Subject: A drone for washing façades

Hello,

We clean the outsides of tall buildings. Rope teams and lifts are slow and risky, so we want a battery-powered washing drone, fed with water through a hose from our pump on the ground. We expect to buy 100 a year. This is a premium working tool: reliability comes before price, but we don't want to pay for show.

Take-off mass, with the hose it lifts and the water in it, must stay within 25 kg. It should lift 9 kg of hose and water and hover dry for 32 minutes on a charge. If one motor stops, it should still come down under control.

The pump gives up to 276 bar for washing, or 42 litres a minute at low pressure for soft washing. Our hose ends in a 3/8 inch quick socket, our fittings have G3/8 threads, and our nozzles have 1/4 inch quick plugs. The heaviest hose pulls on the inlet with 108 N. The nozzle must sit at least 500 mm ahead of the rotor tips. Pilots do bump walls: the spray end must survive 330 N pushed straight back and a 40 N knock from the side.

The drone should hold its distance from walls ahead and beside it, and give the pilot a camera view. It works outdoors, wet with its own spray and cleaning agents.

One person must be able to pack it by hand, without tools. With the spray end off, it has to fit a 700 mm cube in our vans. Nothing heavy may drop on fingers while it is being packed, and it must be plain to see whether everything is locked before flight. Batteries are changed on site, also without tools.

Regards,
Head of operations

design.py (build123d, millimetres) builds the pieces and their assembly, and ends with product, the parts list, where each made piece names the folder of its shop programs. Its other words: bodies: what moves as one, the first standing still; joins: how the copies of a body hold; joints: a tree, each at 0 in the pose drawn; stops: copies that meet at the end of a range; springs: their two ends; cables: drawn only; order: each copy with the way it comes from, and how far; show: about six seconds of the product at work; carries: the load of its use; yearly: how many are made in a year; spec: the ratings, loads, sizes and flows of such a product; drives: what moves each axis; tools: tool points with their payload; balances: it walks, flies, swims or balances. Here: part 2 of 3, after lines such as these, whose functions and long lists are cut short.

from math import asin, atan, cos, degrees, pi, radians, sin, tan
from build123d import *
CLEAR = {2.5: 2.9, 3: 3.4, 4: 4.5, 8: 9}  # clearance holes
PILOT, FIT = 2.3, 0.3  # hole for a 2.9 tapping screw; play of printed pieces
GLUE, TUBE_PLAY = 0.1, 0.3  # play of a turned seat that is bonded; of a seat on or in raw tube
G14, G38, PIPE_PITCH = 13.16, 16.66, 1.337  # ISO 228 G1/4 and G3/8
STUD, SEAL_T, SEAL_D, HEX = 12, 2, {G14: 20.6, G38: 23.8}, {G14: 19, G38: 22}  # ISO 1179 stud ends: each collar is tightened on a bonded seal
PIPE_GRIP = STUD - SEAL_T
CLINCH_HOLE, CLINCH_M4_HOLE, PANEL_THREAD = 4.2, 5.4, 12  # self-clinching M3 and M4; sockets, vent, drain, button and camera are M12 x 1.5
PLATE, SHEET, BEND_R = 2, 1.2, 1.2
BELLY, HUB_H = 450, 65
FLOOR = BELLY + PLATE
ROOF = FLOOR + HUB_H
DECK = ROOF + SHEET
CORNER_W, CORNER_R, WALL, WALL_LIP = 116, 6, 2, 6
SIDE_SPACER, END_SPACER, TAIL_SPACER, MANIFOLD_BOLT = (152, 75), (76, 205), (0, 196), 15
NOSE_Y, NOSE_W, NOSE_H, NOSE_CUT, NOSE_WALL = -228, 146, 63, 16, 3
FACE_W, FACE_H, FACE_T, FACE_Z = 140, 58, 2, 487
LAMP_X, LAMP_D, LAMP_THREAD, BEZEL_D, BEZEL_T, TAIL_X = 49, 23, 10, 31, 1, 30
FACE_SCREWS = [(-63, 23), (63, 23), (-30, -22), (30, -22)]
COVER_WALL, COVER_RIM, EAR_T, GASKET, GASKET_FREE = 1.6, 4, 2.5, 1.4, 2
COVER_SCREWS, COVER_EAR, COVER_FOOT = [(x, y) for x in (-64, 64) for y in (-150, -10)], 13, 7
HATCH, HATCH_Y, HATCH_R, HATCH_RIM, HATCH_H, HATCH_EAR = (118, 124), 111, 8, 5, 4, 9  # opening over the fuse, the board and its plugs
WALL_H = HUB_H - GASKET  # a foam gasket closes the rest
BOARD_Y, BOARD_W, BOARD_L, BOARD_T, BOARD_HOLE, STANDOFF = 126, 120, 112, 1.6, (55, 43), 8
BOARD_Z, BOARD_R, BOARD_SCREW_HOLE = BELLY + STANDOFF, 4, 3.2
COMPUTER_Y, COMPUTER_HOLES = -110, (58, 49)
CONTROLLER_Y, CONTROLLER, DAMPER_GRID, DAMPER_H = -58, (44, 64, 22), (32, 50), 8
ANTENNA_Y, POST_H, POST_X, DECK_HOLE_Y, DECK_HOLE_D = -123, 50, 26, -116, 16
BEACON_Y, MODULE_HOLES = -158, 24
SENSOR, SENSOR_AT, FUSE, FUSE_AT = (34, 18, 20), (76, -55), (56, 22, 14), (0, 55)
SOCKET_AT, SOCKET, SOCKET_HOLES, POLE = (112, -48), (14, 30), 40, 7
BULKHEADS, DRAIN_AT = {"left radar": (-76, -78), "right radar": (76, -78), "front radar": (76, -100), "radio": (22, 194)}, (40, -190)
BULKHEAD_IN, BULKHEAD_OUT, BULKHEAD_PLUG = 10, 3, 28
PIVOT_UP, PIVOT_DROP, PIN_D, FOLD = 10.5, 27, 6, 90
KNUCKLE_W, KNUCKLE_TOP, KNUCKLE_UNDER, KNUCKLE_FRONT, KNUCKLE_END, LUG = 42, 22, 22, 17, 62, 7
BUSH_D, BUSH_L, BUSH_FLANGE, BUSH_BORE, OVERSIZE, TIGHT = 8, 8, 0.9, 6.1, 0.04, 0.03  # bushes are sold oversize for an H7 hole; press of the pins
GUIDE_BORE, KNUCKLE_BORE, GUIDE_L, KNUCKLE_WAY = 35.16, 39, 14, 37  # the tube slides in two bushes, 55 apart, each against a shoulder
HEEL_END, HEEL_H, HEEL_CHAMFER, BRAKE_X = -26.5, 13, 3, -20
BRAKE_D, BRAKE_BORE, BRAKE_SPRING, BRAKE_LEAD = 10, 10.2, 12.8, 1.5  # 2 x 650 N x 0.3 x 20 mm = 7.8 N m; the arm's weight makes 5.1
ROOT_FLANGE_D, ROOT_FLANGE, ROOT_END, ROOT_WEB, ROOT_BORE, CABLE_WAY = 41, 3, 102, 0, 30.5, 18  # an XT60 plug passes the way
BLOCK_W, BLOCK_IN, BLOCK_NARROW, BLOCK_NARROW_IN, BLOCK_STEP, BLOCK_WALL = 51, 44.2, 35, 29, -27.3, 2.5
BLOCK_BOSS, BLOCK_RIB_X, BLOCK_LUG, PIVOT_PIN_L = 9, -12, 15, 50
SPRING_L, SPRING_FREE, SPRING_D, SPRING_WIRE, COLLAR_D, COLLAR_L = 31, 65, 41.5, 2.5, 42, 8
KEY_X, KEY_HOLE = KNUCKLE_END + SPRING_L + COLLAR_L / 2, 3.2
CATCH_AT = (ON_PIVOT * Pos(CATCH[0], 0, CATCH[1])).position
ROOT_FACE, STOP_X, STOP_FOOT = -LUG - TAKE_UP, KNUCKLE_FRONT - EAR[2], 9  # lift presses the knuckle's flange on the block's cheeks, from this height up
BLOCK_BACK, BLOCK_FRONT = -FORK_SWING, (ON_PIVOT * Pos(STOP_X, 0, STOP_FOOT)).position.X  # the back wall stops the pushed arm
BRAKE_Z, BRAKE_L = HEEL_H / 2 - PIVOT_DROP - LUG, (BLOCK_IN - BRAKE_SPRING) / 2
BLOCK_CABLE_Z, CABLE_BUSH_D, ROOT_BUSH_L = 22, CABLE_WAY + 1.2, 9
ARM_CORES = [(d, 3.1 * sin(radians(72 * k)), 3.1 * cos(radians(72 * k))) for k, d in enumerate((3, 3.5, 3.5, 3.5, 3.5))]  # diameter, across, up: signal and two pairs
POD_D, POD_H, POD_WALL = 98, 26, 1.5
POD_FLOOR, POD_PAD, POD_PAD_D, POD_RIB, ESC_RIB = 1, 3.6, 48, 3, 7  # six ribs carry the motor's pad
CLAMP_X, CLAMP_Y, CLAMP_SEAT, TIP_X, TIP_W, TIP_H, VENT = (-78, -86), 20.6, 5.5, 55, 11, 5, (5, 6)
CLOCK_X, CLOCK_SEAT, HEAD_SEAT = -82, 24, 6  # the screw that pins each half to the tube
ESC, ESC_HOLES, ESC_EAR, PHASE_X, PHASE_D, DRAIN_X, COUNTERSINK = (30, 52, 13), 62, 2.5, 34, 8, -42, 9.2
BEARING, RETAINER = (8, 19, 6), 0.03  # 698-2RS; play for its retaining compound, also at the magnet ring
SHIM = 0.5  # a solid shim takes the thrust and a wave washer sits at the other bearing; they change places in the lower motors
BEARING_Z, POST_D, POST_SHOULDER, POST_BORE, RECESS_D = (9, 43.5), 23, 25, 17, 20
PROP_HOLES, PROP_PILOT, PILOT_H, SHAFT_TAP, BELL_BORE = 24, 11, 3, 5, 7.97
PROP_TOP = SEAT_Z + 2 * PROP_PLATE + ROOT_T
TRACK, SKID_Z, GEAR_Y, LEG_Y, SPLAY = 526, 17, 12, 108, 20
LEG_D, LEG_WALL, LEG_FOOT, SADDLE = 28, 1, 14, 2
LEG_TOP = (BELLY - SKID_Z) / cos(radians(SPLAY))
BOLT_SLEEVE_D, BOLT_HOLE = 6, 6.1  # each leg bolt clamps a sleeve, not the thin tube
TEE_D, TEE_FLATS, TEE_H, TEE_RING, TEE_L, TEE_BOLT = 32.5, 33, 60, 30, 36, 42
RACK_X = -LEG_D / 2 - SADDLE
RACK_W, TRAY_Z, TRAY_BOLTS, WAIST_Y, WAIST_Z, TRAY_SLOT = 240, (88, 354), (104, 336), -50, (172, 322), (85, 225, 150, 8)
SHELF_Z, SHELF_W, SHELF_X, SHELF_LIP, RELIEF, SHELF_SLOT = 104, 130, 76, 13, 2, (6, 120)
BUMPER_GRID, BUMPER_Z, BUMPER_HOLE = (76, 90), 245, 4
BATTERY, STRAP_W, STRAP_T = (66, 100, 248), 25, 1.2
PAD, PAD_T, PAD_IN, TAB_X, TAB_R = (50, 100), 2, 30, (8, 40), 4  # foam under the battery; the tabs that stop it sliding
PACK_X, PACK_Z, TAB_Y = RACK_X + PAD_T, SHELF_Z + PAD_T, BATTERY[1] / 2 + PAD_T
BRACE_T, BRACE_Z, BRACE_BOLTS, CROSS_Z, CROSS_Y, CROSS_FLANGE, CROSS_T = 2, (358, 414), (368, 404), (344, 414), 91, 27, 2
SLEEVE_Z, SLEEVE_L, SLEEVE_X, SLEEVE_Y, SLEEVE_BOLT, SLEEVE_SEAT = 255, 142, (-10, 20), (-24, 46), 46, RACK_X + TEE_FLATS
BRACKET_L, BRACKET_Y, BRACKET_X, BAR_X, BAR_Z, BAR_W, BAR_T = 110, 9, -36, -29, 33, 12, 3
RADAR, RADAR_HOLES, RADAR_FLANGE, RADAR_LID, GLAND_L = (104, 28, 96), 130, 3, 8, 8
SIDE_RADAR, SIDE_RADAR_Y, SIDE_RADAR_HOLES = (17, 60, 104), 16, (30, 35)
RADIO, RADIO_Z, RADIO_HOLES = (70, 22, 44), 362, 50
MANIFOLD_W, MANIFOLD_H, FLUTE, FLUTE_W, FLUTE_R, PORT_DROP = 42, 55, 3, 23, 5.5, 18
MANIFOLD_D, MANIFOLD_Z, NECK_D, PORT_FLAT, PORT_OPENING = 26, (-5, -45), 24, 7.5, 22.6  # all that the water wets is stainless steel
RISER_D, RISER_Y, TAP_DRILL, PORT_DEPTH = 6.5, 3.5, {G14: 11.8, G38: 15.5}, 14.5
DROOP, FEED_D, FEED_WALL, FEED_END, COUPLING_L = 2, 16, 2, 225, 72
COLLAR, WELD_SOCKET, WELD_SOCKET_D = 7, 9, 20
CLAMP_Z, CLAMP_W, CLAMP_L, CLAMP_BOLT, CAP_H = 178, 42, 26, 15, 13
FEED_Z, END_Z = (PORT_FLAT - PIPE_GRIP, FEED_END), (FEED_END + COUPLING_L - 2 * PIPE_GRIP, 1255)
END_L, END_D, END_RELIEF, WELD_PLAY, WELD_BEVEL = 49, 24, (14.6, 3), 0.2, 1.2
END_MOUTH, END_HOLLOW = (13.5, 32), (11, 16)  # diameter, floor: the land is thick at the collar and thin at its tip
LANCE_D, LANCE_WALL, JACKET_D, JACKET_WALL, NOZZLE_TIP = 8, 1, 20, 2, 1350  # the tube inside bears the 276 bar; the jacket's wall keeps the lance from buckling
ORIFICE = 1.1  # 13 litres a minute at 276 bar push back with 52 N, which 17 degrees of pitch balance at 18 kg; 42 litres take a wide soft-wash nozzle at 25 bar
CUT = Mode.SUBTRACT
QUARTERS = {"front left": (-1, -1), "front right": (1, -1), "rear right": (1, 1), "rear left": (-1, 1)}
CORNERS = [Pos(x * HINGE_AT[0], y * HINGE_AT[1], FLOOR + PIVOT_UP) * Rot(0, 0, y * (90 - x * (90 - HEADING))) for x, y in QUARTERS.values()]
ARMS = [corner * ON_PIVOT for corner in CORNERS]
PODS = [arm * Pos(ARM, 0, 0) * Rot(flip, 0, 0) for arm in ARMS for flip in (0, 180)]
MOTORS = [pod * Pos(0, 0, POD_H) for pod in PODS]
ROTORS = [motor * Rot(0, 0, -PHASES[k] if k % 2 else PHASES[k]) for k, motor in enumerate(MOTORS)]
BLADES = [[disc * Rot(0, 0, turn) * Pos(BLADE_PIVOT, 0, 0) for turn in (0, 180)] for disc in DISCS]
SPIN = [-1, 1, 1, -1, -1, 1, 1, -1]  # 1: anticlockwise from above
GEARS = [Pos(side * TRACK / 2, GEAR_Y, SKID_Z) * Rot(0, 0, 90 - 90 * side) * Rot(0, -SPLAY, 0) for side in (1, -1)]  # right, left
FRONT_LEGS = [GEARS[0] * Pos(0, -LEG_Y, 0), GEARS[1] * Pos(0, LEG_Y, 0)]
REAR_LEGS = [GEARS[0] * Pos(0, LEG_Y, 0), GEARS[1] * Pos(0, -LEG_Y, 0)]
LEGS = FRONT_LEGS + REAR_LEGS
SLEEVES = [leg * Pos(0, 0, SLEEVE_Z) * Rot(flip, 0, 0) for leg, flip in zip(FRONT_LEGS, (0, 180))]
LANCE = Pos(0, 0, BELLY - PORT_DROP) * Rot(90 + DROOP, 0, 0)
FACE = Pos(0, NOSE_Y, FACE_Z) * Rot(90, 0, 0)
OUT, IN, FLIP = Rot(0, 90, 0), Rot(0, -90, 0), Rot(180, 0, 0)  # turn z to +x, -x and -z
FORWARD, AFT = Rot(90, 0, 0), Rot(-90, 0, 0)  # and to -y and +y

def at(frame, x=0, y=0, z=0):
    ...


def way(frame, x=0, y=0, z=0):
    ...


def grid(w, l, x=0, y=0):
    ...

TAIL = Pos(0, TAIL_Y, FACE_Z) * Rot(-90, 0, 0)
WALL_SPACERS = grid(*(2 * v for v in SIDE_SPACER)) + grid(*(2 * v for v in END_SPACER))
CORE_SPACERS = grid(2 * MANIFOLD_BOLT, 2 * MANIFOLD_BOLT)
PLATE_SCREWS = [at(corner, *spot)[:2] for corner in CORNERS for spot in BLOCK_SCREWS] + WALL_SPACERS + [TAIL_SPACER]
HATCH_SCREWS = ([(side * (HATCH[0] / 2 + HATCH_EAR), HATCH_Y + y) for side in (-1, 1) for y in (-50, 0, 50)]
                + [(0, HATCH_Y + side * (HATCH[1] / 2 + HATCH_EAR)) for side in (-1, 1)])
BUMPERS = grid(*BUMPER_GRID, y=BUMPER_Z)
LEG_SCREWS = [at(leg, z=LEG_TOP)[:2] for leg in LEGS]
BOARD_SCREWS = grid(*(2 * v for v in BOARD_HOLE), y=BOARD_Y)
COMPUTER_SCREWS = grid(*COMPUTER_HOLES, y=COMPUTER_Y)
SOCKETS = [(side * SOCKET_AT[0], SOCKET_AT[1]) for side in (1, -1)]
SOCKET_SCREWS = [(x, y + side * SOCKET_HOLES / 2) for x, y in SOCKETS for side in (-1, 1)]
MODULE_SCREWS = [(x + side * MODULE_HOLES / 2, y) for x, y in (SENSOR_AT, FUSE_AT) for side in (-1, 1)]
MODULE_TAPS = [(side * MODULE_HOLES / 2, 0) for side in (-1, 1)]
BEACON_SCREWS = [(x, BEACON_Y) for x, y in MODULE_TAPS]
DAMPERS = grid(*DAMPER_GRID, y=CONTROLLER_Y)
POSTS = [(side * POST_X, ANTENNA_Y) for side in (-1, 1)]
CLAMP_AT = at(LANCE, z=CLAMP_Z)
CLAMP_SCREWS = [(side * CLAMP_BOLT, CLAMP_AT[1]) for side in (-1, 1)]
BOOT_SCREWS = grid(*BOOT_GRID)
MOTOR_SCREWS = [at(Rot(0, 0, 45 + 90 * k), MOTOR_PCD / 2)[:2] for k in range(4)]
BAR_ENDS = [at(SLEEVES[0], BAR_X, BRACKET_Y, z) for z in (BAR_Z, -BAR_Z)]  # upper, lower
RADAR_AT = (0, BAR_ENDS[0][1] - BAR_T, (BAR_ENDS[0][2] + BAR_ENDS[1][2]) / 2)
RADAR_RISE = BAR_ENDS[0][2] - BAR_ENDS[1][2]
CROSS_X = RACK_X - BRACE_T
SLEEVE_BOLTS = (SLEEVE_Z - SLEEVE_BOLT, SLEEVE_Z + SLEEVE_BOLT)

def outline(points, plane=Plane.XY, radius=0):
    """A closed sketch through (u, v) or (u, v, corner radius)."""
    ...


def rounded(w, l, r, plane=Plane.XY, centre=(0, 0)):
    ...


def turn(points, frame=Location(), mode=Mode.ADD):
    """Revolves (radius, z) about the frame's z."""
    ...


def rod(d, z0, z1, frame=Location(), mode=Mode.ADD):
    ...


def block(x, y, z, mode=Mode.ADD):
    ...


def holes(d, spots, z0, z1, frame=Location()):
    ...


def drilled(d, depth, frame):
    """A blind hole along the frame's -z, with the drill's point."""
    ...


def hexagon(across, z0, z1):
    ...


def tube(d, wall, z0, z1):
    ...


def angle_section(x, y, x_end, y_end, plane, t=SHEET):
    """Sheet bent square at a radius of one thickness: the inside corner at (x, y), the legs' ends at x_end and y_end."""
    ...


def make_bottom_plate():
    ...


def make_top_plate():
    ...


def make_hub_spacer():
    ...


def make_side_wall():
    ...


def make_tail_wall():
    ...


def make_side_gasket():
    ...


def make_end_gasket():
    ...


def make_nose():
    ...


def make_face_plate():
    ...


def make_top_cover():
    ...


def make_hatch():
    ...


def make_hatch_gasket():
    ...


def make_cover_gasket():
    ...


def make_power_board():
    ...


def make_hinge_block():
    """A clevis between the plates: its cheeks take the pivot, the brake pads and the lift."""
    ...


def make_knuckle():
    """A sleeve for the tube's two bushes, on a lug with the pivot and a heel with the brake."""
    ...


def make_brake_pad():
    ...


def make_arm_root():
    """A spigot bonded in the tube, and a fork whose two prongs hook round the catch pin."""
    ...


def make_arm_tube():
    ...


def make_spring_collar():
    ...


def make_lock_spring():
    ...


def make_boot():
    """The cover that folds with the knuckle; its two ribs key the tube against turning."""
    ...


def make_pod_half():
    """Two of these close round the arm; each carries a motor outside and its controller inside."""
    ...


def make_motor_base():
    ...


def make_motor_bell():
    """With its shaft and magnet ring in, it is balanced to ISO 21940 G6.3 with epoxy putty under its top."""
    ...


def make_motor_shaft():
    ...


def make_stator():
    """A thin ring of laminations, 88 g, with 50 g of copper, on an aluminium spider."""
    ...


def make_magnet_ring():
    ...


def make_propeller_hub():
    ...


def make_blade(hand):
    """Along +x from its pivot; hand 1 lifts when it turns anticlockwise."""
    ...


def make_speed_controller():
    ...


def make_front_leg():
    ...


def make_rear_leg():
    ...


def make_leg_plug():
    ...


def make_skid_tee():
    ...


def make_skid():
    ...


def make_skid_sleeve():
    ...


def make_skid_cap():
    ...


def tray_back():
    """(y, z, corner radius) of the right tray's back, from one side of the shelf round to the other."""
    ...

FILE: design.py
def make_right_tray():
    x, outer, pack, top = RACK_X, BEND_R + SHEET, PACK_X + BATTERY[0], SHELF_Z + SHELF_LIP
    shelf = [(x, SHELF_Z + 2 * BEND_R), (x - SHEET, SHELF_Z + 2 * BEND_R), (x - SHEET, SHELF_Z - SHEET, outer), (SHELF_X, SHELF_Z - SHEET, outer), (SHELF_X, top),
             (SHELF_X - SHEET, top), (SHELF_X - SHEET, SHELF_Z, BEND_R), (x, SHELF_Z, BEND_R)]
    with BuildPart() as part:
        with BuildSketch(Plane.YZ.offset(x)):
            add(outline(tray_back()))
            with Locations(TRAY_SLOT[:2]):
                SlotOverall(*TRAY_SLOT[2:], rotation=90, mode=CUT)
            with Locations(*[(side * LEG_Y, z) for side in (-1, 1) for z in TRAY_BOLTS]):
                Circle(CLEAR[4] / 2, mode=CUT)
            with Locations(*BUMPERS):
                Circle(BUMPER_HOLE / 2, mode=CUT)
        extrude(amount=SHEET, dir=(-1, 0, 0))
        extrude(outline(shelf, Plane.XZ), SHELF_W / 2, both=True)
        extrude(rounded(4, STRAP_W + 3, 1, Plane.XY.offset(SHELF_Z), (pack + 2, 0)), -SHEET, mode=CUT)
        for side in (-1, 1):
            root = side * (TAB_Y - BEND_R - 1)
            block((TAB_X[0] - RELIEF, TAB_X[1] + RELIEF), (root, side * SHELF_W), (SHELF_Z - SHEET, SHELF_Z), CUT)
            extrude(angle_section(side * TAB_Y, SHELF_Z, root, top, Plane.YZ.offset(TAB_X[0])), TAB_X[1] - TAB_X[0], dir=(1, 0, 0))
        fillet([e for e in part.edges().filter_by_position(Axis.Z, top - 0.01, top + 0.01) if abs(e.length - SHEET) < 0.01], TAB_R)
    return part.part


def make_left_tray():
    with BuildPart() as part:
        add(make_right_tray())
        mirror(about=Plane.XZ, mode=Mode.REPLACE)
    return part.part


def make_battery():
    with BuildPart() as part:
        block((PACK_X, PACK_X + BATTERY[0]), (-BATTERY[1] / 2, BATTERY[1] / 2), (PACK_Z, PACK_Z + BATTERY[2]))
        fillet(part.edges(), 6)
    return part.part


def make_battery_pad():
    with BuildPart() as part:
        extrude(rounded(*PAD, 4), PAD_T)
    return part.part


def make_battery_strap():
    x0, x1, z0, z1, t = RACK_X - SHEET, PACK_X + BATTERY[0], SHELF_Z - SHEET, TRAY_Z[1], STRAP_T
    with BuildPart() as part:
        extrude(outline([(x0 - t, z0 - t, 2.4 + t), (x1 + t, z0 - t, t), (x1 + t, z1 + t, 6 + t), (x0 - t, z1 + t, t)], Plane.XZ), STRAP_W / 2, both=True)
        extrude(outline([(x0, z0, 2.4), (x1, z0), (x1, z1, 6), (x0, z1)], Plane.XZ), STRAP_W / 2, both=True, mode=CUT)
    return part.part


def make_side_brace():
    with BuildPart() as part:
        extrude(rounded(RACK_W, BRACE_Z[1] - BRACE_Z[0], 5, centre=(0, sum(BRACE_Z) / 2)), BRACE_T)
        holes(CLEAR[4], [(side * LEG_Y, z) for side in (-1, 1) for z in BRACE_BOLTS], 0, BRACE_T)
    return part.part


def cross_web():
    """(x, z) of the right end of the rear brace's flat web, below and above."""
    return [at(GEARS[0], CROSS_X - 2 * CROSS_T, 0, z)[::2] for z in CROSS_Z]


def make_rear_brace():
    low, high = cross_web()
    with BuildPart() as part:
        flange = angle_section(CROSS_X - CROSS_T, CROSS_Y + CROSS_T, CROSS_X - 2 * CROSS_T - 0.1, CROSS_Y + CROSS_FLANGE, Plane.XY.offset(CROSS_Z[0]), CROSS_T)
        extrude(GEARS[0] * flange, CROSS_Z[1] - CROSS_Z[0], dir=way(GEARS[0], z=1))
        holes(CLEAR[4], [(-z, LEG_Y) for z in BRACE_BOLTS], CROSS_X - CROSS_T, CROSS_X, GEARS[0] * OUT)
        mirror(about=Plane.YZ)
        with BuildSketch(Plane.XZ.offset(-GEAR_Y - CROSS_Y)):
            Polygon(low, high, (-high[0], high[1]), (-low[0], low[1]), align=None)
            with Locations((-RADIO_HOLES / 2, RADIO_Z), (RADIO_HOLES / 2, RADIO_Z)):
                Circle(CLEAR[3] / 2, mode=CUT)
        extrude(amount=CROSS_T, dir=(0, 1, 0))
    return part.part


def make_leg_sleeve():
    """The yellow carrier of a side radar; it saddles the front leg."""
    (x0, x1), (y0, y1), half, r = SLEEVE_X, SLEEVE_Y, SLEEVE_L / 2, LEG_D / 2
    with BuildPart() as part:
        extrude(outline([(x0, y0), (x1, y0, 3), (x1, y1, 3), (x0, y1)], Plane.XY.offset(-half)), SLEEVE_L)
        block((x0, x1 - 2.5), (y0 + WALL, y1 - WALL), (-half, half), CUT)
        for z in (WALL - half, half):
            block((x0, x1 - 1), (y0 + 1, 0), (z - WALL, z))
        for z in (-SLEEVE_BOLT, SLEEVE_BOLT):
            block((0, x1 - 1), (y0 + 1, r + 3), (z - 7, z + 7))
        rod(LEG_D, -half, half, mode=CUT)
        block((x0, 0), (-r, r), (-half, half), CUT)
        holes(BOLT_SLEEVE_D + FIT, [(-SLEEVE_BOLT, 0), (SLEEVE_BOLT, 0)], 0, x1, OUT)
        holes(8.4, [(-SLEEVE_BOLT, 0), (SLEEVE_BOLT, 0)], SLEEVE_SEAT, x1, OUT)
        holes(CLEAR[3], [(side * SIDE_RADAR_HOLES[1], SIDE_RADAR_HOLES[0]) for side in (-1, 1)], 0, x1, OUT)
    return part.part


def make_bar_bracket():
    with BuildPart() as part:
        extrude(angle_section(RACK_X - SHEET, BRACKET_Y, BRACKET_X, -BRACKET_Y, Plane.XY), BRACKET_L / 2, both=True)
        holes(CLEAR[4], [(-SLEEVE_BOLT, 0), (SLEEVE_BOLT, 0)], RACK_X - SHEET, RACK_X, OUT)
        holes(CLEAR[3], [(BAR_X, -BAR_Z), (BAR_X, BAR_Z)], -BRACKET_Y - SHEET, -BRACKET_Y, Rot(90, 0, 0))
    return part.part


def radar_bar(reach):
    with BuildPart() as part:
        with BuildSketch():
            SlotCenterToCenter(2 * reach, BAR_W)
        extrude(amount=BAR_T)
        holes(CLEAR[3], [(side * x, 0) for side in (-1, 1) for x in (reach, RADAR_HOLES / 2)], 0, BAR_T)
    return part.part


def make_upper_bar():
    return radar_bar(BAR_ENDS[0][0])


def make_lower_bar():
    return radar_bar(BAR_ENDS[1][0])


def make_saddle_washer():
    with BuildPart() as part:
        rod(14, RACK_X, RACK_X + SADDLE + 2, OUT)
        rod(LEG_D, -10, 10, mode=CUT)
        rod(BOLT_HOLE, RACK_X, 0, OUT, CUT)
    return part.part


# Water path
PORT = Pos(0, 0, -BELLY) * LANCE * Pos(0, 0, PORT_FLAT)
INLET = Pos(0, 0, -MANIFOLD_H) * FLIP


def make_manifold_holder():
    with BuildPart() as part:
        with BuildSketch():
            RectangleRounded(MANIFOLD_W, MANIFOLD_W, MANIFOLD_W / 2 - MANIFOLD_BOLT)
            with PolarLocations(MANIFOLD_W / 2 - FLUTE + 10, 4):
                RectangleRounded(20, FLUTE_W, FLUTE_R, mode=CUT)
        extrude(amount=-MANIFOLD_H)
        holes(CLEAR[4], CORE_SPACERS, -MANIFOLD_H, 0)
        rod(MANIFOLD_D + FIT, MANIFOLD_Z[1], 0, mode=CUT)
        rod(NECK_D + FIT, -MANIFOLD_H, 0, mode=CUT)
        rod(PORT_OPENING, -PORT_FLAT, MANIFOLD_W, PORT, CUT)
    return part.part


def manifold_profile():
    """(radius, z) of the outside, from the inlet up."""
    (top, shoulder), r = MANIFOLD_Z, MANIFOLD_D / 2
    return [(NECK_D / 2, -MANIFOLD_H), (NECK_D / 2, shoulder), (r, shoulder), (r, top - 1), (r - 1, top)]


def make_manifold():
    """The elbow from the hose to the lance; it hangs on its shoulder in the holder."""
    with BuildPart() as part:
        turn([(0, -MANIFOLD_H), *manifold_profile(), (0, MANIFOLD_Z[0])])
        with Locations(PORT * Pos(0, MANIFOLD_D / 2, 0)):
            Box(MANIFOLD_D, 2 * MANIFOLD_D, MANIFOLD_D, align=(Align.CENTER, Align.CENTER, Align.MIN), mode=CUT)  # the seal's face
        for size, frame in ((G38, INLET), (G14, PORT)):
            rod(TAP_DRILL[size], -PORT_DEPTH, 1, frame, CUT)
            rod(size, -STUD, 1, frame, CUT)
        drilled(RISER_D, MANIFOLD_H - PORT_DROP, Pos(0, RISER_Y, 0) * INLET)
    return part.part


def ball_groove(r, z):
    """Where the balls of a quick socket lock its plug."""
    return [(r, z - 3), (r - 1.3, z - 1.5), (r - 1.3, z + 1.5), (r, z + 3)]


def make_inlet_plug():
    """3/8 inch quick plug, G3/8."""
    with BuildPart() as part:
        turn([(0, PIPE_GRIP), (G38 / 2, PIPE_GRIP), (G38 / 2, -12), (8.5, -12), (8.5, -22), (7.1, -23), *ball_groove(7.1, -30)[::-1], (7.1, -45), (6.3, -47), (0, -47)])
        hexagon(HEX[G38], -12, -SEAL_T)
        rod(8.5, -47, PIPE_GRIP, mode=CUT)
    return part.part


def weld_adaptor(size, bore):
    """A stud end with a socket for the feed pipe; z from the stud's tip."""
    floor = STUD + COLLAR
    with BuildPart() as part:
        rod(size, 0, STUD)
        hexagon(HEX[size], STUD, floor)
        rod(WELD_SOCKET_D, floor, floor + WELD_SOCKET)
        rod(FEED_D + WELD_PLAY, floor, floor + WELD_SOCKET, mode=CUT)
        rod(bore, 0, floor, mode=CUT)
    return part.part


def make_feed_pipe():
    with BuildPart() as part:
        tube(FEED_D, FEED_WALL, FEED_Z[0] + STUD + COLLAR, FEED_Z[1] - STUD - COLLAR)
    return part.part


def make_coupling_socket():
    """3/8 inch quick socket, G3/8."""
    with BuildPart() as part:
        turn([(0, 0), (10.5, 0), (10.5, 16), (12, 18), (12, 34), (13, 35), (13, 43), (12, 44), (0, 44)])
        hexagon(HEX[G38], 0, 14)
        turn([(0, 0), (G38 / 2, 0), (G38 / 2, STUD), (4.25, STUD), (4.25, 22), (7.1, 22), *ball_groove(7.1, 37), (7.1, 44), (0, 44)], mode=CUT)
    return part.part


def make_coupling_plug():
    with BuildPart() as part:
        turn([(0, 22), (7.1, 22), *ball_groove(7.1, 37), (7.1, 60), (0, 60)])
        hexagon(HEX[G38], 56, COUPLING_L)
        rod(8.5, 22, COUPLING_L, mode=CUT)
        rod(G38, COUPLING_L - STUD, COUPLING_L, mode=CUT)
    return part.part


def end_profile():
    """(radius, z) of a lance end, from its thread over its collar to its land in the jacket."""
    r, thread, neck, run_out = JACKET_D / 2 - JACKET_WALL - TUBE_PLAY / 2, G38 / 2, END_RELIEF[0] / 2, STUD - END_RELIEF[1]
    return [(thread - 1.2, 0), (thread, 1.2), (thread, run_out), (neck, run_out), (neck, STUD), (END_D / 2, STUD), (END_D / 2, STUD + COLLAR), (r, STUD + COLLAR), (r, END_L - 0.5), (r - 0.5, END_L)]


def make_lance_end():
    """The tube passes right through, and is welded at the stud's tip."""
    bore, flat = (LANCE_D + WELD_PLAY) / 2, HEX[G38] / 2
    with BuildPart() as part:
        turn([(bore, WELD_BEVEL), (bore + WELD_BEVEL, 0), *end_profile(), (bore, END_L)])
        for d, floor in (END_MOUTH, END_HOLLOW):
            rod(d, floor, END_L, mode=CUT)
        for side in (-1, 1):
            block((side * flat, side * END_D), (-END_D, END_D), (STUD, STUD + COLLAR), CUT)
    return part.part


def make_lance_tube():
    with BuildPart() as part:
        tube(LANCE_D, LANCE_WALL, *END_Z)
    return part.part


def make_lance_jacket():
    with BuildPart() as part:
        tube(JACKET_D, JACKET_WALL, END_Z[0] + STUD + COLLAR, END_Z[1] - STUD - COLLAR)
    return part.part


def make_nozzle_socket():
    """1/4 inch quick socket, G3/8."""
    with BuildPart() as part:
        turn([(0, 0), (10.5, 0), (10.5, 14), (12, 15), (12, 21), (11, 22), (11, 38), (10, 40), (0, 40)])
        hexagon(HEX[G38], 0, 13)
        turn([(0, 0), (G38 / 2, 0), (G38 / 2, STUD), (3.5, STUD), (3.5, 22), (5.95, 22), *ball_groove(5.95, 34), (5.95, 40), (0, 40)], mode=CUT)
    return part.part


def make_nozzle():
    tip, r = NOZZLE_TIP - END_Z[1] + PIPE_GRIP, ORIFICE / 2
    with BuildPart() as part:
        turn([(3.25, 22), (5.95, 22), *ball_groove(5.95, 34), (5.95, 44), (7, 46), (7, tip - 22), (8, tip - 21), (8, tip - 3), (6, tip), (r, tip), (r, tip - 4), (3.25, tip - 8)])
        extrude(outline([(-1.2, tip), (0, tip - 2.5), (1.2, tip)], Plane.YZ), 8, both=True, mode=CUT)  # the vee that spreads the fan
    return part.part


def clamp_half(z0, z1):
    with BuildPart() as part:
        extrude(rounded(CLAMP_W, CLAMP_L, 4, Plane.XY.offset(z0)), z1 - z0)
        rod(FEED_D, -CLAMP_L, CLAMP_L, Rot(90 + DROOP, 0, 0), CUT)
        holes(CLEAR[4], [(-CLAMP_BOLT, 0), (CLAMP_BOLT, 0)], z0, z1)
    return part.part


def make_lance_clamp():
    return clamp_half(0.6, BELLY - CLAMP_AT[2])


def make_clamp_cap():
    return clamp_half(-CAP_H, -0.6)


# Bought units
def make_front_radar():
    with BuildPart() as part:
        extrude(rounded(RADAR[0], RADAR[2], 7), RADAR[1])
        fillet(part.faces().sort_by(Axis.Z)[-1].edges(), 3)
        w, h = RADAR_HOLES / 2 + 7, RADAR[2] / 2 - 1
        extrude(outline([(-w + 10, -h), (w - 10, -h), (w, -h + 10), (w, h - 10), (w - 10, h), (-w + 10, h), (-w, h - 10), (-w, -h + 10)], radius=4), RADAR_FLANGE)
        holes(CLEAR[3], grid(RADAR_HOLES, RADAR_RISE), 0, RADAR_FLANGE)
        seam = Plane.XY.offset(RADAR[1] - RADAR_LID)
        extrude(rounded(RADAR[0], RADAR[2], 7, seam) - rounded(RADAR[0] - 1.2, RADAR[2] - 1.2, 6.4, seam), 0.8, mode=CUT)
        for spot in grid(RADAR[0] - 16, RADAR[2] - 16):
            rod(7, RADAR[1] - 2.5, RADAR[1], Pos(*spot), CUT)
            turn([(0, -2.5), (2.75, -2.5), (2.75, -0.5, 1), (0, -0.5)], Pos(*spot, RADAR[1]))  # the lid's screws
        rod(10, 0, RADAR[0] / 2 + GLAND_L, Pos(0, 0, RADAR[1] / 2 - 2) * OUT)  # cable gland
    return part.part


def make_side_radar():
    with BuildPart() as part:
        extrude(rounded(SIDE_RADAR[2], SIDE_RADAR[1], 5, centre=(0, SIDE_RADAR_Y)), SIDE_RADAR[0])
        fillet(part.faces().sort_by(Axis.Z)[-1].edges(), 2)
        holes(3, [(side * SIDE_RADAR_HOLES[1], SIDE_RADAR_HOLES[0]) for side in (-1, 1)], 0, 7)
    return part.part


def make_radio():
    with BuildPart() as part:
        extrude(rounded(RADIO[0], RADIO[2], 4), RADIO[1])
        turn([(0, 0), (5.5, 0), (5.5, RADIO[2] + 24, 3), (0, RADIO[2] + 24)], Pos(10, 0, RADIO[1] / 2) * Rot(-90, 0, 0))  # antenna
        holes(3, [(-RADIO_HOLES / 2, 0), (RADIO_HOLES / 2, 0)], 0, 7)
    return part.part


def module(size, spots, depth=7):
    """A cased unit that stands on z = 0, tapped M3 from below."""
    with BuildPart() as part:
        extrude(rounded(*size[:2], 3), size[2])
        chamfer(part.faces().sort_by(Axis.Z)[-1].edges(), 1.5)
        holes(3, spots, 0, depth)
    return part.part


def make_satellite_antenna():
    with BuildPart() as part:
        turn([(0, 0), (34, 0), (34, 16, 6), (0, 16)])
        holes(3, [(-POST_X, 0), (POST_X, 0)], 0, 7)
    return part.part


def make_computer():
    with BuildPart() as part:
        extrude(rounded(85, 56, 3, centre=(10, 0)), BOARD_T)
        block((-20, 20), (-18, 18), (BOARD_T, 5))
        for k in range(7):
            block((-20, 20), (5.75 * k - 18, 5.75 * k - 16.5), (5, 12))  # heat sink
        for y in (-18, 0, 18):
            block((35, 54), (y - 7, y + 7), (BOARD_T, 16))  # sockets
        holes(2.7, grid(*COMPUTER_HOLES), 0, BOARD_T)
    return part.part


def make_battery_socket():
    with BuildPart() as part:
        extrude(rounded(*SOCKET, 3, Plane.XY.offset(-PLATE - 6)), 24)
        extrude(rounded(SOCKET[0] + 4, SOCKET_HOLES + 8, 4), 5)
        extrude(rounded(SOCKET[0] - 3, SOCKET[1] - 3, 2, Plane.XY.offset(-PLATE - 6)), 12, mode=CUT)
        holes(3, [(0, -SOCKET_HOLES / 2), (0, SOCKET_HOLES / 2)], 0, 5)
    return part.part


def make_battery_plug():
    with BuildPart() as part:
        extrude(rounded(SOCKET[0] - 3, SOCKET[1] - 3, 2, Plane.XY.offset(-PLATE - 6)), 12)
        extrude(rounded(SOCKET[0] + 2, SOCKET[1], 4, Plane.XY.offset(-PLATE - 6)), -20)
    return part.part


def turned_part(points):
    with BuildPart() as part:
        turn(points)
    return part.part


def panel_unit(head, height, thread, length):
    """A camera, button or vent: its head on z = 0, its threaded stem below."""
    return turned_part([(0, -length), (thread / 2, -length), (thread / 2, 0), (head / 2, 0), (head / 2, height, height / 2), (0, height)])


def make_lamp():
    with BuildPart() as part:
        turn([(0, -16), (LAMP_THREAD / 2, -16), (LAMP_THREAD / 2, 0), (LAMP_D / 2, 0), (LAMP_D / 2, 4, 1), (LAMP_D / 2 - 1.5, 4), (LAMP_D / 2 - 1.5, 2.5), (0, 2.5)])
        for spot in [(0, 0), *(at(Rot(0, 0, 60 * k), 6.5)[:2] for k in range(6))]:
            turn([(0, 2.5), (2.5, 2.5), (2.5, 4, 1.2), (0, 4)], Pos(*spot))  # lenses
    return part.part


def make_camera():
    with BuildPart() as part:
        add(panel_unit(17, 2, PANEL_THREAD, 22))
        turn([(0, 1), (3, 1), (4.5, 2), (0, 2)], mode=CUT)
    return part.part


def ring(bore, d, length):
    return turned_part([(bore / 2, 0), (d / 2, 0), (d / 2, length), (bore / 2, length)])


def grommet(hole, bore, d, panel):
    return turned_part([(bore / 2, -1.5), (d / 2, -1.5), (d / 2, 0), (hole / 2, 0), (hole / 2, panel), (d / 2, panel), (d / 2, panel + 1.5), (bore / 2, panel + 1.5)])


def make_cable_bush():
    """It is slit to each bore, and closed round the leads once their plugs are through."""
    with BuildPart() as part:
        rod(CABLE_BUSH_D, 0, BLOCK_WALL)
        rod(CABLE_WAY + 4, BLOCK_WALL, BLOCK_WALL + 3)
        for d, across, up in ARM_CORES:
            holes(d, [(up, across)], 0, BLOCK_WALL + 3)
    return part.part


def make_root_bush():
    r, flange = CABLE_BUSH_D / 2, CABLE_WAY / 2 + 2
    return turned_part([(5.5, -ROOT_BUSH_L), (r, -ROOT_BUSH_L), (r, 0), (flange, 0), (flange, 1.5), (5.5, 1.5)])


def make_bumper():
    r = BUMPER_HOLE / 2
    return turned_part([(0, PAD_T), (5, PAD_T, 1), (5, 0), (r, 0), (r, -SHEET), (r + 1, -SHEET), (r - 0.5, -SHEET - 2.5), (0, -SHEET - 2.5)])


def make_bulkhead_socket():
    """IEC 61076-2-104 M8, on its O-ring."""
    with BuildPart() as part:
        rod(PANEL_THREAD, -BULKHEAD_IN, 0)
        hexagon(15, 0, BULKHEAD_OUT)
        rod(8, BULKHEAD_OUT - 7, BULKHEAD_OUT, mode=CUT)
    return part.part


def make_bulkhead_plug():
    end = BULKHEAD_OUT + BULKHEAD_PLUG
    return turned_part([(0, BULKHEAD_OUT - 7), (4, BULKHEAD_OUT - 7), (4, BULKHEAD_OUT), (5, BULKHEAD_OUT), (5, 11), (4.5, 11), (4.5, end - 8), (3, end), (0, end)])


def screw(kind, d, length):
    """cap: ISO 4762; button: ISO 7380; countersunk: ISO 10642; tapping: pan head."""
    r, tip = d / 2, 0.12 * d
    head, key = {"cap": ([(0.75 * d + 0.5, 0), (0.75 * d + 0.5, 0.9 * d), (0.67 * d + 0.5, d)], 0.75 * d + 0.1),
                 "button": ([(0.95 * d if d < 8 else 7, 0), (0.95 * d if d < 8 else 7, 0.1 * d), (0.8 * d, 0.3 * d), (0.42 * d, 0.55 * d)], 0.62 * d),
                 "countersunk": ([(r, -0.62 * d), (1.12 * d, 0)], 0.62 * d),
                 "tapping": ([(2.75, 0), (2.75, 1.4), (1.8, 2.4)], 2)}[kind]
    top = head[-1][1]
    with BuildPart() as part:
        turn([(0, -length), (r - tip, -length), (r, tip - length), *([] if kind == "countersunk" else [(r, 0)]), *head, (0, top)])
        with BuildSketch(Plane.XY.offset(top)):
            RegularPolygon(key / 2, 6, major_radius=False)
        extrude(amount=-0.35 * d, mode=CUT)
    return part.part


def nut(d, across, height, collar=0):
    with BuildPart() as part:
        hexagon(across, 0, height)
        if collar:
            rod(0.9 * across, height, collar)
        rod(d, 0, max(height, collar), mode=CUT)
    return part.part


def clinch_nut(d, shank, body, height):
    return turned_part([(d / 2, -0.9), (shank / 2, -0.9), (shank / 2, 0), (body / 2, 0), (body / 2, height), (d / 2, height)])


def dowel(length):
    r = PIN_D / 2
    return turned_part([(0, 0), (r - 0.6, 0), (r, 0.6), (r, length - 0.6), (r - 0.6, length), (0, length)])


# Where the fasteners sit
BUSH_SEATS = [arm * Pos(0, side * KNUCKLE_W / 2, -PIVOT_DROP) * Rot(-90 * side, 0, 0) for arm in ARMS for side in (-1, 1)]
WASHER_T = 0.8
BRAKES = [arm * Pos(BRAKE_X, 0, BRAKE_Z) * FORWARD for arm in ARMS]
SHIM_Z = [BEARING_Z[0] - SHIM, BEARING_Z[1] + BEARING[2]]  # at the shaft's screw, at the bell
BULKHEAD_SEATS = [Pos(*spot, BELLY) * FLIP for spot in BULKHEADS.values()]
LARGE_SEALS = [Pos(0, 0, BELLY) * INLET, *(LANCE * Pos(0, 0, z) for z in (FEED_Z[1] - STUD, END_Z[0] + PIPE_GRIP, END_Z[1] - STUD))]
LEG_BOLT_SEATS = ([(leg, z, TEE_FLATS / 2, -TEE_FLATS / 2) for leg in LEGS for z in (0, TEE_BOLT)]  # leg, height, under the head, under the nut
                  + [(leg, z, LEG_D / 2, RACK_X - SHEET) for leg in LEGS for z in TRAY_BOLTS]
                  + [(leg, z, LEG_D / 2, CROSS_X - CROSS_T * (k > 1)) for k, leg in enumerate(LEGS) for z in BRACE_BOLTS]
                  + [(leg, z, SLEEVE_SEAT, RACK_X - SHEET) for leg in FRONT_LEGS for z in SLEEVE_BOLTS])
TEE_SEATS = 2 * len(LEGS)  # these have no saddle
SHORT_SEATS = [seat for seat in LEG_BOLT_SEATS if seat[2] == LEG_D / 2]
LONG_SEATS = [seat for seat in LEG_BOLT_SEATS if seat[2] != LEG_D / 2]
PAD_SEATS = [Pos(PACK_X + BATTERY[0] / 2, 0, SHELF_Z), Pos(RACK_X, 0, PACK_Z + PAD_IN) * OUT, Pos(RACK_X, 0, PACK_Z + BATTERY[2] - PAD_IN) * OUT]
BAR_SEATS = ([(Pos(side * x, RADAR_AT[1], z), BAR_T + SHEET) for x, y, z in BAR_ENDS for side in (-1, 1)]  # place, grip
             + [(Pos(x, RADAR_AT[1] - RADAR_FLANGE, z), BAR_T + RADAR_FLANGE) for x, z in grid(RADAR_HOLES, RADAR_RISE, y=RADAR_AT[2])])
RADIO_AT = Pos(0, GEAR_Y + CROSS_Y + CROSS_T, RADIO_Z) * AFT
CONTROLLER_Z = DECK + DAMPER_H
COVER_Z = DECK + GASKET

if __name__ == "__main__":
    arm_root, arm_tube, boot, collar, hinge_block, knuckle, spring = make_arm_root(), make_arm_tube(), make_boot(), make_spring_collar(), make_hinge_block(), make_knuckle(), make_lock_spring()
    pod_half, esc, base, bell, shaft, stator, magnets = make_pod_half(), make_speed_controller(), make_motor_base(), make_motor_bell(), make_motor_shaft(), make_stator(), make_magnet_ring()
    prop_hub, blade_ccw, blade_cw = make_propeller_hub(), make_blade(1), make_blade(-1)
    spacer, side_wall, socket, plug, bulkhead_socket, bulkhead_plug = make_hub_spacer(), make_side_wall(), make_battery_socket(), make_battery_plug(), make_bulkhead_socket(), make_bulkhead_plug()
    front_leg, rear_leg, leg_plug, tee, skid, grip, cap = make_front_leg(), make_rear_leg(), make_leg_plug(), make_skid_tee(), make_skid(), make_skid_sleeve(), make_skid_cap()
    battery, strap, brace, sleeve, bracket, side_radar, saddle = make_battery(), make_battery_strap(), make_side_brace(), make_leg_sleeve(), make_bar_bracket(), make_side_radar(), make_saddle_washer()
    lance_end, lamp, bezel, bumper = make_lance_end(), make_lamp(), ring(LAMP_THREAD, BEZEL_D, BEZEL_T), make_bumper()
    small_seal, large_seal = (ring(size + 0.5, d, SEAL_T) for size, d in SEAL_D.items())
    inner_ring, outer_ring, lock_washer, wave_washer, shim = ring(BEARING[0], 11.5, BEARING[2]), ring(12, *BEARING[1:]), ring(5.3, 10, 1), ring(8.1, 11, SHIM), ring(8.1, 11, SHIM)
    bush = turned_part([(BUSH_BORE / 2, BUSH_FLANGE), (6, BUSH_FLANGE), (6, 0), ((BUSH_D + OVERSIZE) / 2, 0), ((BUSH_D + OVERSIZE) / 2, -BUSH_L), (BUSH_BORE / 2, -BUSH_L)])
    guide, brake_pad, brake_spring = ring(GUIDE_BORE, KNUCKLE_BORE + OVERSIZE, GUIDE_L), make_brake_pad(), ring(5.2, BRAKE_D, BRAKE_SPRING)
    pivot_pin, catch_pin, standoff, small_standoff = dowel(PIVOT_PIN_L), dowel(BLOCK_NARROW), ring(3, CLINCH_HOLE, STANDOFF), ring(2.5, CLINCH_HOLE, STANDOFF)
    clinch, clinch_m4 = clinch_nut(3, CLINCH_HOLE, 6.3, 1.5), clinch_nut(4, CLINCH_M4_HOLE, 7.9, 2)
    damper = turned_part([(0, -6), (1.5, -6), (1.5, 0), (4, 0), (4, DAMPER_H), (1.5, DAMPER_H), (1.5, DAMPER_H + 5), (0, DAMPER_H + 5)])
    post = turned_part([(0, 7), (1.5, 7), (1.5, 0), (3.5, 0), (3.5, POST_H), (1.5, POST_H), (1.5, POST_H + 5), (0, POST_H + 5)])
    sealing_bush, root_bush, pod_grommet = make_cable_bush(), make_root_bush(), grommet(PHASE_D, 6, 11, POD_FLOOR)
    short_sleeve, long_sleeve = ring(4.2, BOLT_SLEEVE_D, LEG_D + SADDLE), ring(4.2, BOLT_SLEEVE_D, TEE_FLATS)
    side_gasket, end_gasket, pad = make_side_gasket(), make_end_gasket(), make_battery_pad()
    m3x6, m3x8, m3x10, m3x12, m4x8, m4x40, m5x8, m8x12 = (screw("button", *size) for size in ((3, 6), (3, 8), (3, 10), (3, 12), (4, 8), (4, 40), (5, 8), (8, 12)))
    m25x6, m3x6_cap, m3x16, m4x20, m4x45, m4x65 = (screw("cap", *size) for size in ((2.5, 6), (3, 6), (3, 16), (4, 20), (4, 45), (4, 65)))
    m4x10_flush, short_tapping, long_tapping = screw("countersunk", 4, 10), screw("tapping", 2.9, 9.5), screw("tapping", 2.9, 13)
    m3_nut, m4_nut, m10_nut, m12_nut = nut(3, 5.5, 2.4, 4), nut(4, 7, 3.2, 5), nut(10, 16, 5), nut(12, 17, 5)
    m4_washer = ring(4.3, 9, WASHER_T)

    assembly = Compound(children=[
        Pos(0, 0, BELLY) * make_bottom_plate(),  # Bottom plate-1
        Pos(0, 0, ROOF) * make_top_plate(),  # Top plate-1
        *[Pos(*spot, FLOOR) * spacer for spot in WALL_SPACERS + [TAIL_SPACER] + CORE_SPACERS],  # Hub spacer
        *[Pos(0, 0, FLOOR) * Rot(0, 0, turned) * side_wall for turned in (0, 180)],  # Side wall
        Pos(0, 0, FLOOR) * make_tail_wall(),  # Tail wall-1
        Pos(0, 0, FLOOR) * make_nose(),  # Nose-1
        *[Pos(0, 0, FLOOR + WALL_H) * Rot(0, 0, turned) * side_gasket for turned in (0, 180)],  # Side gasket
        *[Pos(0, 0, FLOOR + WALL_H) * Rot(0, 0, turned) * end_gasket for turned in (0, 180)],  # End gasket
        FACE * make_face_plate(),  # Face plate-1
        *[FACE * Pos(*spot, FACE_T) * short_tapping for spot in FACE_SCREWS],  # Face screw
        *[FACE * Pos(side * LAMP_X, 0, FACE_T) * bezel for side in (-1, 1)],  # Lamp gasket
        *[FACE * Pos(side * LAMP_X, 0, FACE_T + BEZEL_T) * lamp for side in (-1, 1)],  # Lamp
        *[FACE * Pos(side * LAMP_X, 0, -NOSE_WALL) * FLIP * m10_nut for side in (-1, 1)],  # Lamp nut
        FACE * Pos(0, 0, FACE_T) * make_camera(),  # Camera-1
        TAIL * Pos(-TAIL_X, 0, 0) * panel_unit(16, 4, PANEL_THREAD, 18),  # Arming button-1
        TAIL * Pos(TAIL_X, 0, 0) * panel_unit(17, 6, PANEL_THREAD, 10),  # Vent-1
        Pos(*DRAIN_AT, BELLY) * FLIP * panel_unit(17, 3, PANEL_THREAD, 8),  # Drain-1
        *[seat * bulkhead_socket for seat in BULKHEAD_SEATS[:3]],  # Radar socket
        *[seat * bulkhead_plug for seat in BULKHEAD_SEATS[:3]],  # Radar plug
        BULKHEAD_SEATS[3] * bulkhead_socket,  # Radio socket-1
        BULKHEAD_SEATS[3] * bulkhead_plug,  # Radio plug-1
        *[place * m12_nut for place in [FACE * Pos(0, 0, -NOSE_WALL) * FLIP, *(TAIL * Pos(x, 0, -WALL) * FLIP for x in (-TAIL_X, TAIL_X)), *(Pos(*spot, FLOOR) for spot in (*BULKHEADS.values(), DRAIN_AT))]],  # Panel nut
        *[Pos(*spot, BELLY) * FLIP * m4x8 for spot in PLATE_SCREWS],  # Bottom screw with thread lock
        *[Pos(*spot, DECK) * m4x8 for spot in PLATE_SCREWS + CORE_SPACERS],  # Top screw with thread lock
        Pos(0, 0, DECK) * make_cover_gasket(),  # Cover gasket-1
        Pos(0, 0, COVER_Z) * make_top_cover(),  # Top cover-1
        *[Pos(*spot, ROOF) * FLIP * clinch for spot in COVER_SCREWS + HATCH_SCREWS],  # Clinch nut
        *[Pos(*spot, COVER_Z + EAR_T) * m3x8 for spot in COVER_SCREWS],  # Cover screw
        Pos(0, 0, DECK) * make_hatch_gasket(),  # Hatch gasket-1
        Pos(0, 0, COVER_Z) * make_hatch(),  # Hatch-1
        *[Pos(*spot, COVER_Z + HATCH_H) * m3x10 for spot in HATCH_SCREWS],  # Hatch screw
        *[Pos(*spot, BELLY) * standoff for spot in BOARD_SCREWS],  # Board standoff
        Pos(0, BOARD_Y, BOARD_Z) * make_power_board(),  # Power board-1
        *[Pos(*spot, BOARD_Z + BOARD_T) * m3x6 for spot in BOARD_SCREWS],  # Board screw
        *[Pos(*spot, BELLY) * small_standoff for spot in COMPUTER_SCREWS],  # Computer standoff
        Pos(0, COMPUTER_Y, BOARD_Z) * make_computer(),  # Computer-1
        *[Pos(*spot, BOARD_Z + BOARD_T) * m25x6 for spot in COMPUTER_SCREWS],  # Computer screw
        Pos(*SENSOR_AT, FLOOR) * module(SENSOR, MODULE_TAPS),  # Current sensor-1
        Pos(*FUSE_AT, FLOOR) * module(FUSE, MODULE_TAPS),  # Main fuse-1
        *[Pos(*spot, FLOOR) * socket for spot in SOCKETS],  # Battery socket
        *[Pos(*spot, FLOOR) * plug for spot in SOCKETS],  # Battery plug
        *[Pos(*spot, BELLY) * FLIP * m3x6 for spot in SOCKET_SCREWS + MODULE_SCREWS],  # Socket screw
        *[Pos(*spot, DECK) * damper for spot in DAMPERS],  # Damper
        *[Pos(*spot, ROOF) * FLIP * m3_nut for spot in DAMPERS],  # Damper nut
        Pos(0, CONTROLLER_Y, CONTROLLER_Z) * module(CONTROLLER, grid(*DAMPER_GRID)),  # Flight controller-1
        *[Pos(*spot, DECK) * post for spot in POSTS],  # Antenna post
        Pos(0, ANTENNA_Y, DECK + POST_H) * make_satellite_antenna(),  # Satellite antenna-1
        Pos(0, BEACON_Y, DECK) * module((36, 24, 12), MODULE_TAPS),  # Identification beacon-1
        *[Pos(*spot, ROOF) * FLIP * m3x6 for spot in POSTS + BEACON_SCREWS],  # Deck screw
        Pos(0, DECK_HOLE_Y, ROOF) * grommet(DECK_HOLE_D, 12, 20, SHEET),  # Deck grommet-1
        *[corner * hinge_block for corner in CORNERS],  # Hinge block
        *[corner * Pos(0, PIVOT_PIN_L / 2, 0) * FORWARD * pivot_pin for corner in CORNERS],  # Pivot pin
        *[corner * Pos(CATCH_AT.X, BLOCK_NARROW / 2, CATCH_AT.Z) * FORWARD * catch_pin for corner in CORNERS],  # Catch pin
        *[corner * Pos(BLOCK_BACK, 0, BLOCK_CABLE_Z) * IN * sealing_bush for corner in CORNERS],  # Cable bush
        *[arm * Pos(ROOT_WEB, 0, 0) * OUT * root_bush for arm in ARMS],  # Root bush
        *[arm * knuckle for arm in ARMS],  # Knuckle
        *[seat * bush for seat in BUSH_SEATS],  # Pivot bush
        *[arm * Pos(x, 0, 0) * OUT * guide for arm in ARMS for x in (-LUG, KNUCKLE_END - GUIDE_L)],  # Guide bush
        *[brake * Pos(0, 0, -BRAKE_SPRING / 2) * brake_spring for brake in BRAKES],  # Brake spring
        *[brake * Rot(flip, 0, 0) * Pos(0, 0, BRAKE_SPRING / 2) * brake_pad for brake in BRAKES for flip in (0, 180)],  # Brake pad
        *[arm * boot for arm in ARMS],  # Boot
        *[arm * Pos(STOP_X, *spot) * IN * long_tapping for arm in ARMS for spot in BOOT_SCREWS],  # Boot screw
        *[arm * Pos(KNUCKLE_END, 0, 0) * OUT * spring for arm in ARMS],  # Lock spring
        *[arm * arm_root for arm in ARMS],  # Arm root
        *[arm * arm_tube for arm in ARMS],  # Arm tube
        *[arm * Pos(KEY_X, 0, 0) * OUT * collar for arm in ARMS],  # Spring collar
        *[arm * Pos(KEY_X, 0, COLLAR_D / 2) * m3x6_cap for arm in ARMS],  # Key screw
        *[pod * pod_half for pod in PODS],  # Pod half
        *[pod * Pos(x, CLAMP_Y, CLAMP_SEAT) * m3x16 for pod in PODS for x in CLAMP_X],  # Pod screw
        *[pod * Pos(CLOCK_X, 0, CLOCK_SEAT) * m3x8 for pod in PODS],  # Clocking screw
        *[pod * Pos(TIP_X, 0, TIP_H) * m3x16 for pod in PODS[::2]],  # Tip screw
        *[pod * Pos(TIP_X, 0, TIP_H) * m3_nut for pod in PODS[1::2]],  # Tip nut
        *[pod * Pos(PHASE_X, 0, POD_H - POD_FLOOR) * pod_grommet for pod in PODS],  # Pod grommet
        *[pod * esc for pod in PODS],  # Speed controller
        *[pod * Pos(0, side * ESC_HOLES / 2, POD_H - POD_PAD - ESC_EAR) * FLIP * m3x6 for pod in PODS for side in (-1, 1)],  # Controller screw
        *[pod * Pos(*spot, POD_H - POD_PAD + 0.12) * FLIP * m4x10_flush for pod in PODS for spot in MOTOR_SCREWS],  # Motor screw
        *[motor * base for motor in MOTORS],  # Motor base
        *[motor * stator for motor in MOTORS],  # Stator
        *[motor * Pos(0, 0, z) * outer_ring for motor in MOTORS for z in BEARING_Z],  # Bearing outer ring
        *[rotor * Pos(0, 0, z) * inner_ring for rotor in ROTORS for z in BEARING_Z],  # Bearing inner ring
        *[rotor * bell for rotor in ROTORS],  # Motor bell
        *[rotor * magnets for rotor in ROTORS],  # Magnet ring
        *[rotor * shaft for rotor in ROTORS],  # Motor shaft
        *[rotor * Pos(0, 0, SHIM_Z[1 - k % 2]) * wave_washer for k, rotor in enumerate(ROTORS)],  # Preload washer
        *[rotor * Pos(0, 0, SHIM_Z[k % 2]) * shim for k, rotor in enumerate(ROTORS)],  # Thrust shim
        *[rotor * Pos(0, 0, SHIM_Z[0] - 1) * lock_washer for rotor in ROTORS],  # Shaft washer
        *[rotor * Pos(0, 0, SHIM_Z[0] - 1) * FLIP * m5x8 for rotor in ROTORS],  # Shaft screw with thread lock
        *[rotor * prop_hub for rotor in ROTORS],  # Propeller hub
        *[rotor * Pos(0, side * PROP_HOLES / 2, PROP_TOP - 3) * m4x20 for rotor in ROTORS for side in (-1, 1)],  # Propeller screw with thread lock
        *[place * blade_ccw for pair, spin in zip(BLADES, SPIN) if spin > 0 for place in pair],  # Propeller blade CCW
        *[place * blade_cw for pair, spin in zip(BLADES, SPIN) if spin < 0 for place in pair],  # Propeller blade CW
        *[leg * Pos(0, 0, LEG_TOP) * leg_plug for leg in LEGS],  # Leg plug
        *[Pos(*spot, FLOOR) * m8x12 for spot in LEG_SCREWS],  # Plug screw
        *[leg * front_leg for leg in FRONT_LEGS],  # Front leg
        *[leg * rear_leg for leg in REAR_LEGS],  # Rear leg
        *[leg * tee for leg in LEGS],  # Skid tee
        *[gear * FORWARD * skid for gear in GEARS],  # Skid
        *[gear * end * grip for gear in GEARS for end in (FORWARD, AFT)],  # Skid sleeve
        *[gear * end * cap for gear in GEARS for end in (FORWARD, AFT)],  # Skid cap
        *[leg * Pos(head, 0, z) * IN * short_sleeve for leg, z, head, under in SHORT_SEATS],  # Short bolt sleeve
        *[leg * Pos(head, 0, z) * IN * long_sleeve for leg, z, head, under in LONG_SEATS],  # Long bolt sleeve
        *[leg * Pos(head, 0, z) * OUT * m4x40 for leg, z, head, under in LEG_BOLT_SEATS],  # Leg bolt
        *[leg * Pos(under, 0, z) * IN * m4_nut for leg, z, head, under in LEG_BOLT_SEATS],  # Leg nut
        *[leg * Pos(0, 0, z) * saddle for leg, z, head, under in LEG_BOLT_SEATS[TEE_SEATS:]],  # Saddle washer
        GEARS[0] * make_right_tray(),  # Right tray-1
        GEARS[1] * make_left_tray(),  # Left tray-1
        *[gear * seat * pad for gear in GEARS for seat in PAD_SEATS],  # Battery pad
        *[gear * Pos(RACK_X, *spot) * OUT * bumper for gear in GEARS for spot in BUMPERS],  # Battery bumper
        *[gear * battery for gear in GEARS],  # Battery
        *[gear * strap for gear in GEARS],  # Battery strap
        *[gear * Location(Plane.YZ.offset(CROSS_X)) * brace for gear in GEARS],  # Side brace
        make_rear_brace(),  # Rear brace-1
        RADIO_AT * make_radio(),  # Radio-1
        *[RADIO_AT * Pos(side * RADIO_HOLES / 2, 0, -CROSS_T) * FLIP * m3x6 for side in (-1, 1)],  # Radio screw
        *[place * sleeve for place in SLEEVES],  # Leg sleeve
        *[place * Pos(SLEEVE_X[1], 0, 0) * OUT * side_radar for place in SLEEVES],  # Side radar
        *[place * Pos(SLEEVE_X[1] - 2.5, SIDE_RADAR_HOLES[0], side * SIDE_RADAR_HOLES[1]) * IN * m3x6 for place in SLEEVES for side in (-1, 1)],  # Side radar screw
        *[place * bracket for place in SLEEVES],  # Bar bracket
        Pos(0, *BAR_ENDS[0][1:]) * FORWARD * make_upper_bar(),  # Upper bar-1
        Pos(0, *BAR_ENDS[1][1:]) * FORWARD * make_lower_bar(),  # Lower bar-1
        Pos(*RADAR_AT) * FORWARD * make_front_radar(),  # Front radar-1
        *[place * FORWARD * m3x12 for place, depth in BAR_SEATS],  # Bar screw
        *[place * Pos(0, depth, 0) * AFT * m3_nut for place, depth in BAR_SEATS],  # Bar nut
        Pos(0, 0, BELLY) * make_manifold_holder(),  # Manifold holder-1
        Pos(0, 0, BELLY) * make_manifold(),  # Manifold-1
        *[Pos(*spot, BELLY - MANIFOLD_H - WASHER_T) * m4_washer for spot in CORE_SPACERS],  # Manifold washer
        *[Pos(*spot, BELLY - MANIFOLD_H - WASHER_T) * FLIP * m4x65 for spot in CORE_SPACERS],  # Manifold screw
        Pos(0, 0, BELLY - MANIFOLD_H) * make_inlet_plug(),  # Inlet plug-1
        LANCE * Pos(0, 0, PORT_FLAT) * small_seal,  # Small bonded seal-1
        *[place * large_seal for place in LARGE_SEALS],  # Large bonded seal
        LANCE * Pos(0, 0, FEED_Z[0]) * weld_adaptor(G14, 7),  # Rear adaptor-1
        LANCE * make_feed_pipe(),  # Feed pipe-1
        LANCE * Pos(0, 0, FEED_Z[1]) * FLIP * weld_adaptor(G38, 8),  # Front adaptor-1
        Pos(*CLAMP_AT) * make_lance_clamp(),  # Lance clamp-1
        Pos(*CLAMP_AT) * make_clamp_cap(),  # Clamp cap-1
        *[Pos(*spot, CLAMP_AT[2] - CAP_H) * FLIP * m4x45 for spot in CLAMP_SCREWS],  # Clamp screw
        *[Pos(*spot, FLOOR) * clinch_m4 for spot in CLAMP_SCREWS],  # Clamp nut
        LANCE * Pos(0, 0, FEED_Z[1] - PIPE_GRIP) * make_coupling_socket(),  # Coupling socket-1
        LANCE * Pos(0, 0, FEED_Z[1] - PIPE_GRIP) * make_coupling_plug(),  # Coupling plug-1
        *[LANCE * Pos(0, 0, z) * Rot(flip, 0, 0) * lance_end for z, flip in zip(END_Z, (0, 180))],  # Lance end
        LANCE * make_lance_tube(),  # Lance tube-1
        LANCE * make_lance_jacket(),  # Lance jacket-1
        LANCE * Pos(0, 0, END_Z[1] - PIPE_GRIP) * make_nozzle_socket(),  # Nozzle socket-1
        LANCE * Pos(0, 0, END_Z[1] - PIPE_GRIP) * make_nozzle(),  # Nozzle-1
    ])


def copy(piece, *indices):
    return [f"{piece}-{k + 1}" for k in indices]


def share(piece, k, each=1):
    """The k-th set of so many copies."""
    return copy(piece, *range(k * each, (k + 1) * each))


def made(piece, material, finish, **more):
    return {piece: {"folder": piece.lower().replace(" ", "_"), "material": material, "finish": finish, **more}}


def bought(piece, name, finish="stainless steel", grams=None, material=None, **more):
    return {piece: {"bought": name, "finish": finish, **({"grams": grams} if grams else {}), **({"material": material} if material else {}), **more}}


def thread(male, d, pitch, z0, z1, spots=((0, 0),)):
    return [{"male": male, "d": d, "pitch": pitch, "from": [*spot, z0], "to": [*spot, z1]} for spot in spots]


def put(names, frame=Location(), x=0, y=0, z=0):
    """They come from so far away along the frame's axes."""
    step = {"put": [names] if isinstance(names, str) else names}
    return {**step, "from": way(frame, x, y, z), "travel": Vector(x, y, z).length} if x or y or z else step


def point(body, frame, place, heading):
    return [body, at(frame, *place), way(frame, *heading)]


def cable(d, colour, *points):
    return {"d": d, "finish": f"{colour} rubber", "through": list(points)}


def fixed(place, heading, frame=Location()):
    return point("frame", frame, place, heading)


ALUMINIUM, STAINLESS = "aluminium 6061-T6", "stainless steel 316"
BLACK, YELLOW, SILVER, DARK = "#17191b paint", "#f2c63c paint", "aluminium", "black plastic"
PROPELLER, CONNECTOR = "folding propeller 26 x 8.5 in, carbon blades on friction pivots", "QS10 keyed anti-spark connector, socket in a panel mount and plug, 180 A, 300 A peak"
MOTOR_KIT = "frameless brushless outrunner motor 8010, 120 rpm/V, 44.4 V, 1400 W peak, sensorless"
COUPLING, NOZZLE = "3/8 in quick coupling, socket and 17-4PH H1150 plug, G3/8, 276 bar", f"1/4 in quick socket, G3/8, with 25 degree fan nozzle, {ORIFICE} mm, 276 bar"
RADAR_LEAD, RADIO_LEAD = (f"sealed M8 connector, panel socket and plug, {pins} pins, keyed" for pins in (4, 8))
SEALED_BEARING = "sealed ball bearing 698-2RS, 8 x 19 x 6"
ARM_NAMES = list(QUARTERS)
ROTOR_NAMES = [f"{arm} {level} rotor" for arm in ARM_NAMES for level in ("upper", "lower")]
BLADE_COPIES = [share("Propeller blade CCW" if spin > 0 else "Propeller blade CW", SPIN[:k].count(spin), 2) for k, spin in enumerate(SPIN)]
BLADE_NAMES = [[f"{rotor[:-6]} blade {letter}" for letter in "AB"] for rotor in ROTOR_NAMES]
UP, DOWN = (0, 0, 1), (0, 0, -1)

pieces = {
    **made("Bottom plate", ALUMINIUM, BLACK), **made("Top plate", ALUMINIUM, BLACK), **made("Hub spacer", ALUMINIUM, SILVER),
    **made("Side wall", "PA12", YELLOW), **made("Tail wall", "PA12", YELLOW), **made("Nose", "PA12", YELLOW), **made("Top cover", "PA12", YELLOW),
    **made("Face plate", "acetal (POM)", DARK), **made("Cover gasket", "foam", "black foam"), **made("Side gasket", "foam", "black foam"),
    **made("End gasket", "foam", "black foam"), **made("Battery pad", "foam", "black foam"), **made("Power board", "FR4", "green plastic"),
    **made("Hatch", "PA12", DARK), **made("Hatch gasket", "foam", "black foam"), **made("Brake pad", "phenolic laminate", "#7a5230 plastic"),
    **made("Hinge block", ALUMINIUM, BLACK), **made("Knuckle", ALUMINIUM, SILVER), **made("Boot", "PA6-GF30", DARK), **made("Arm root", "aluminium 7075-T6", SILVER),
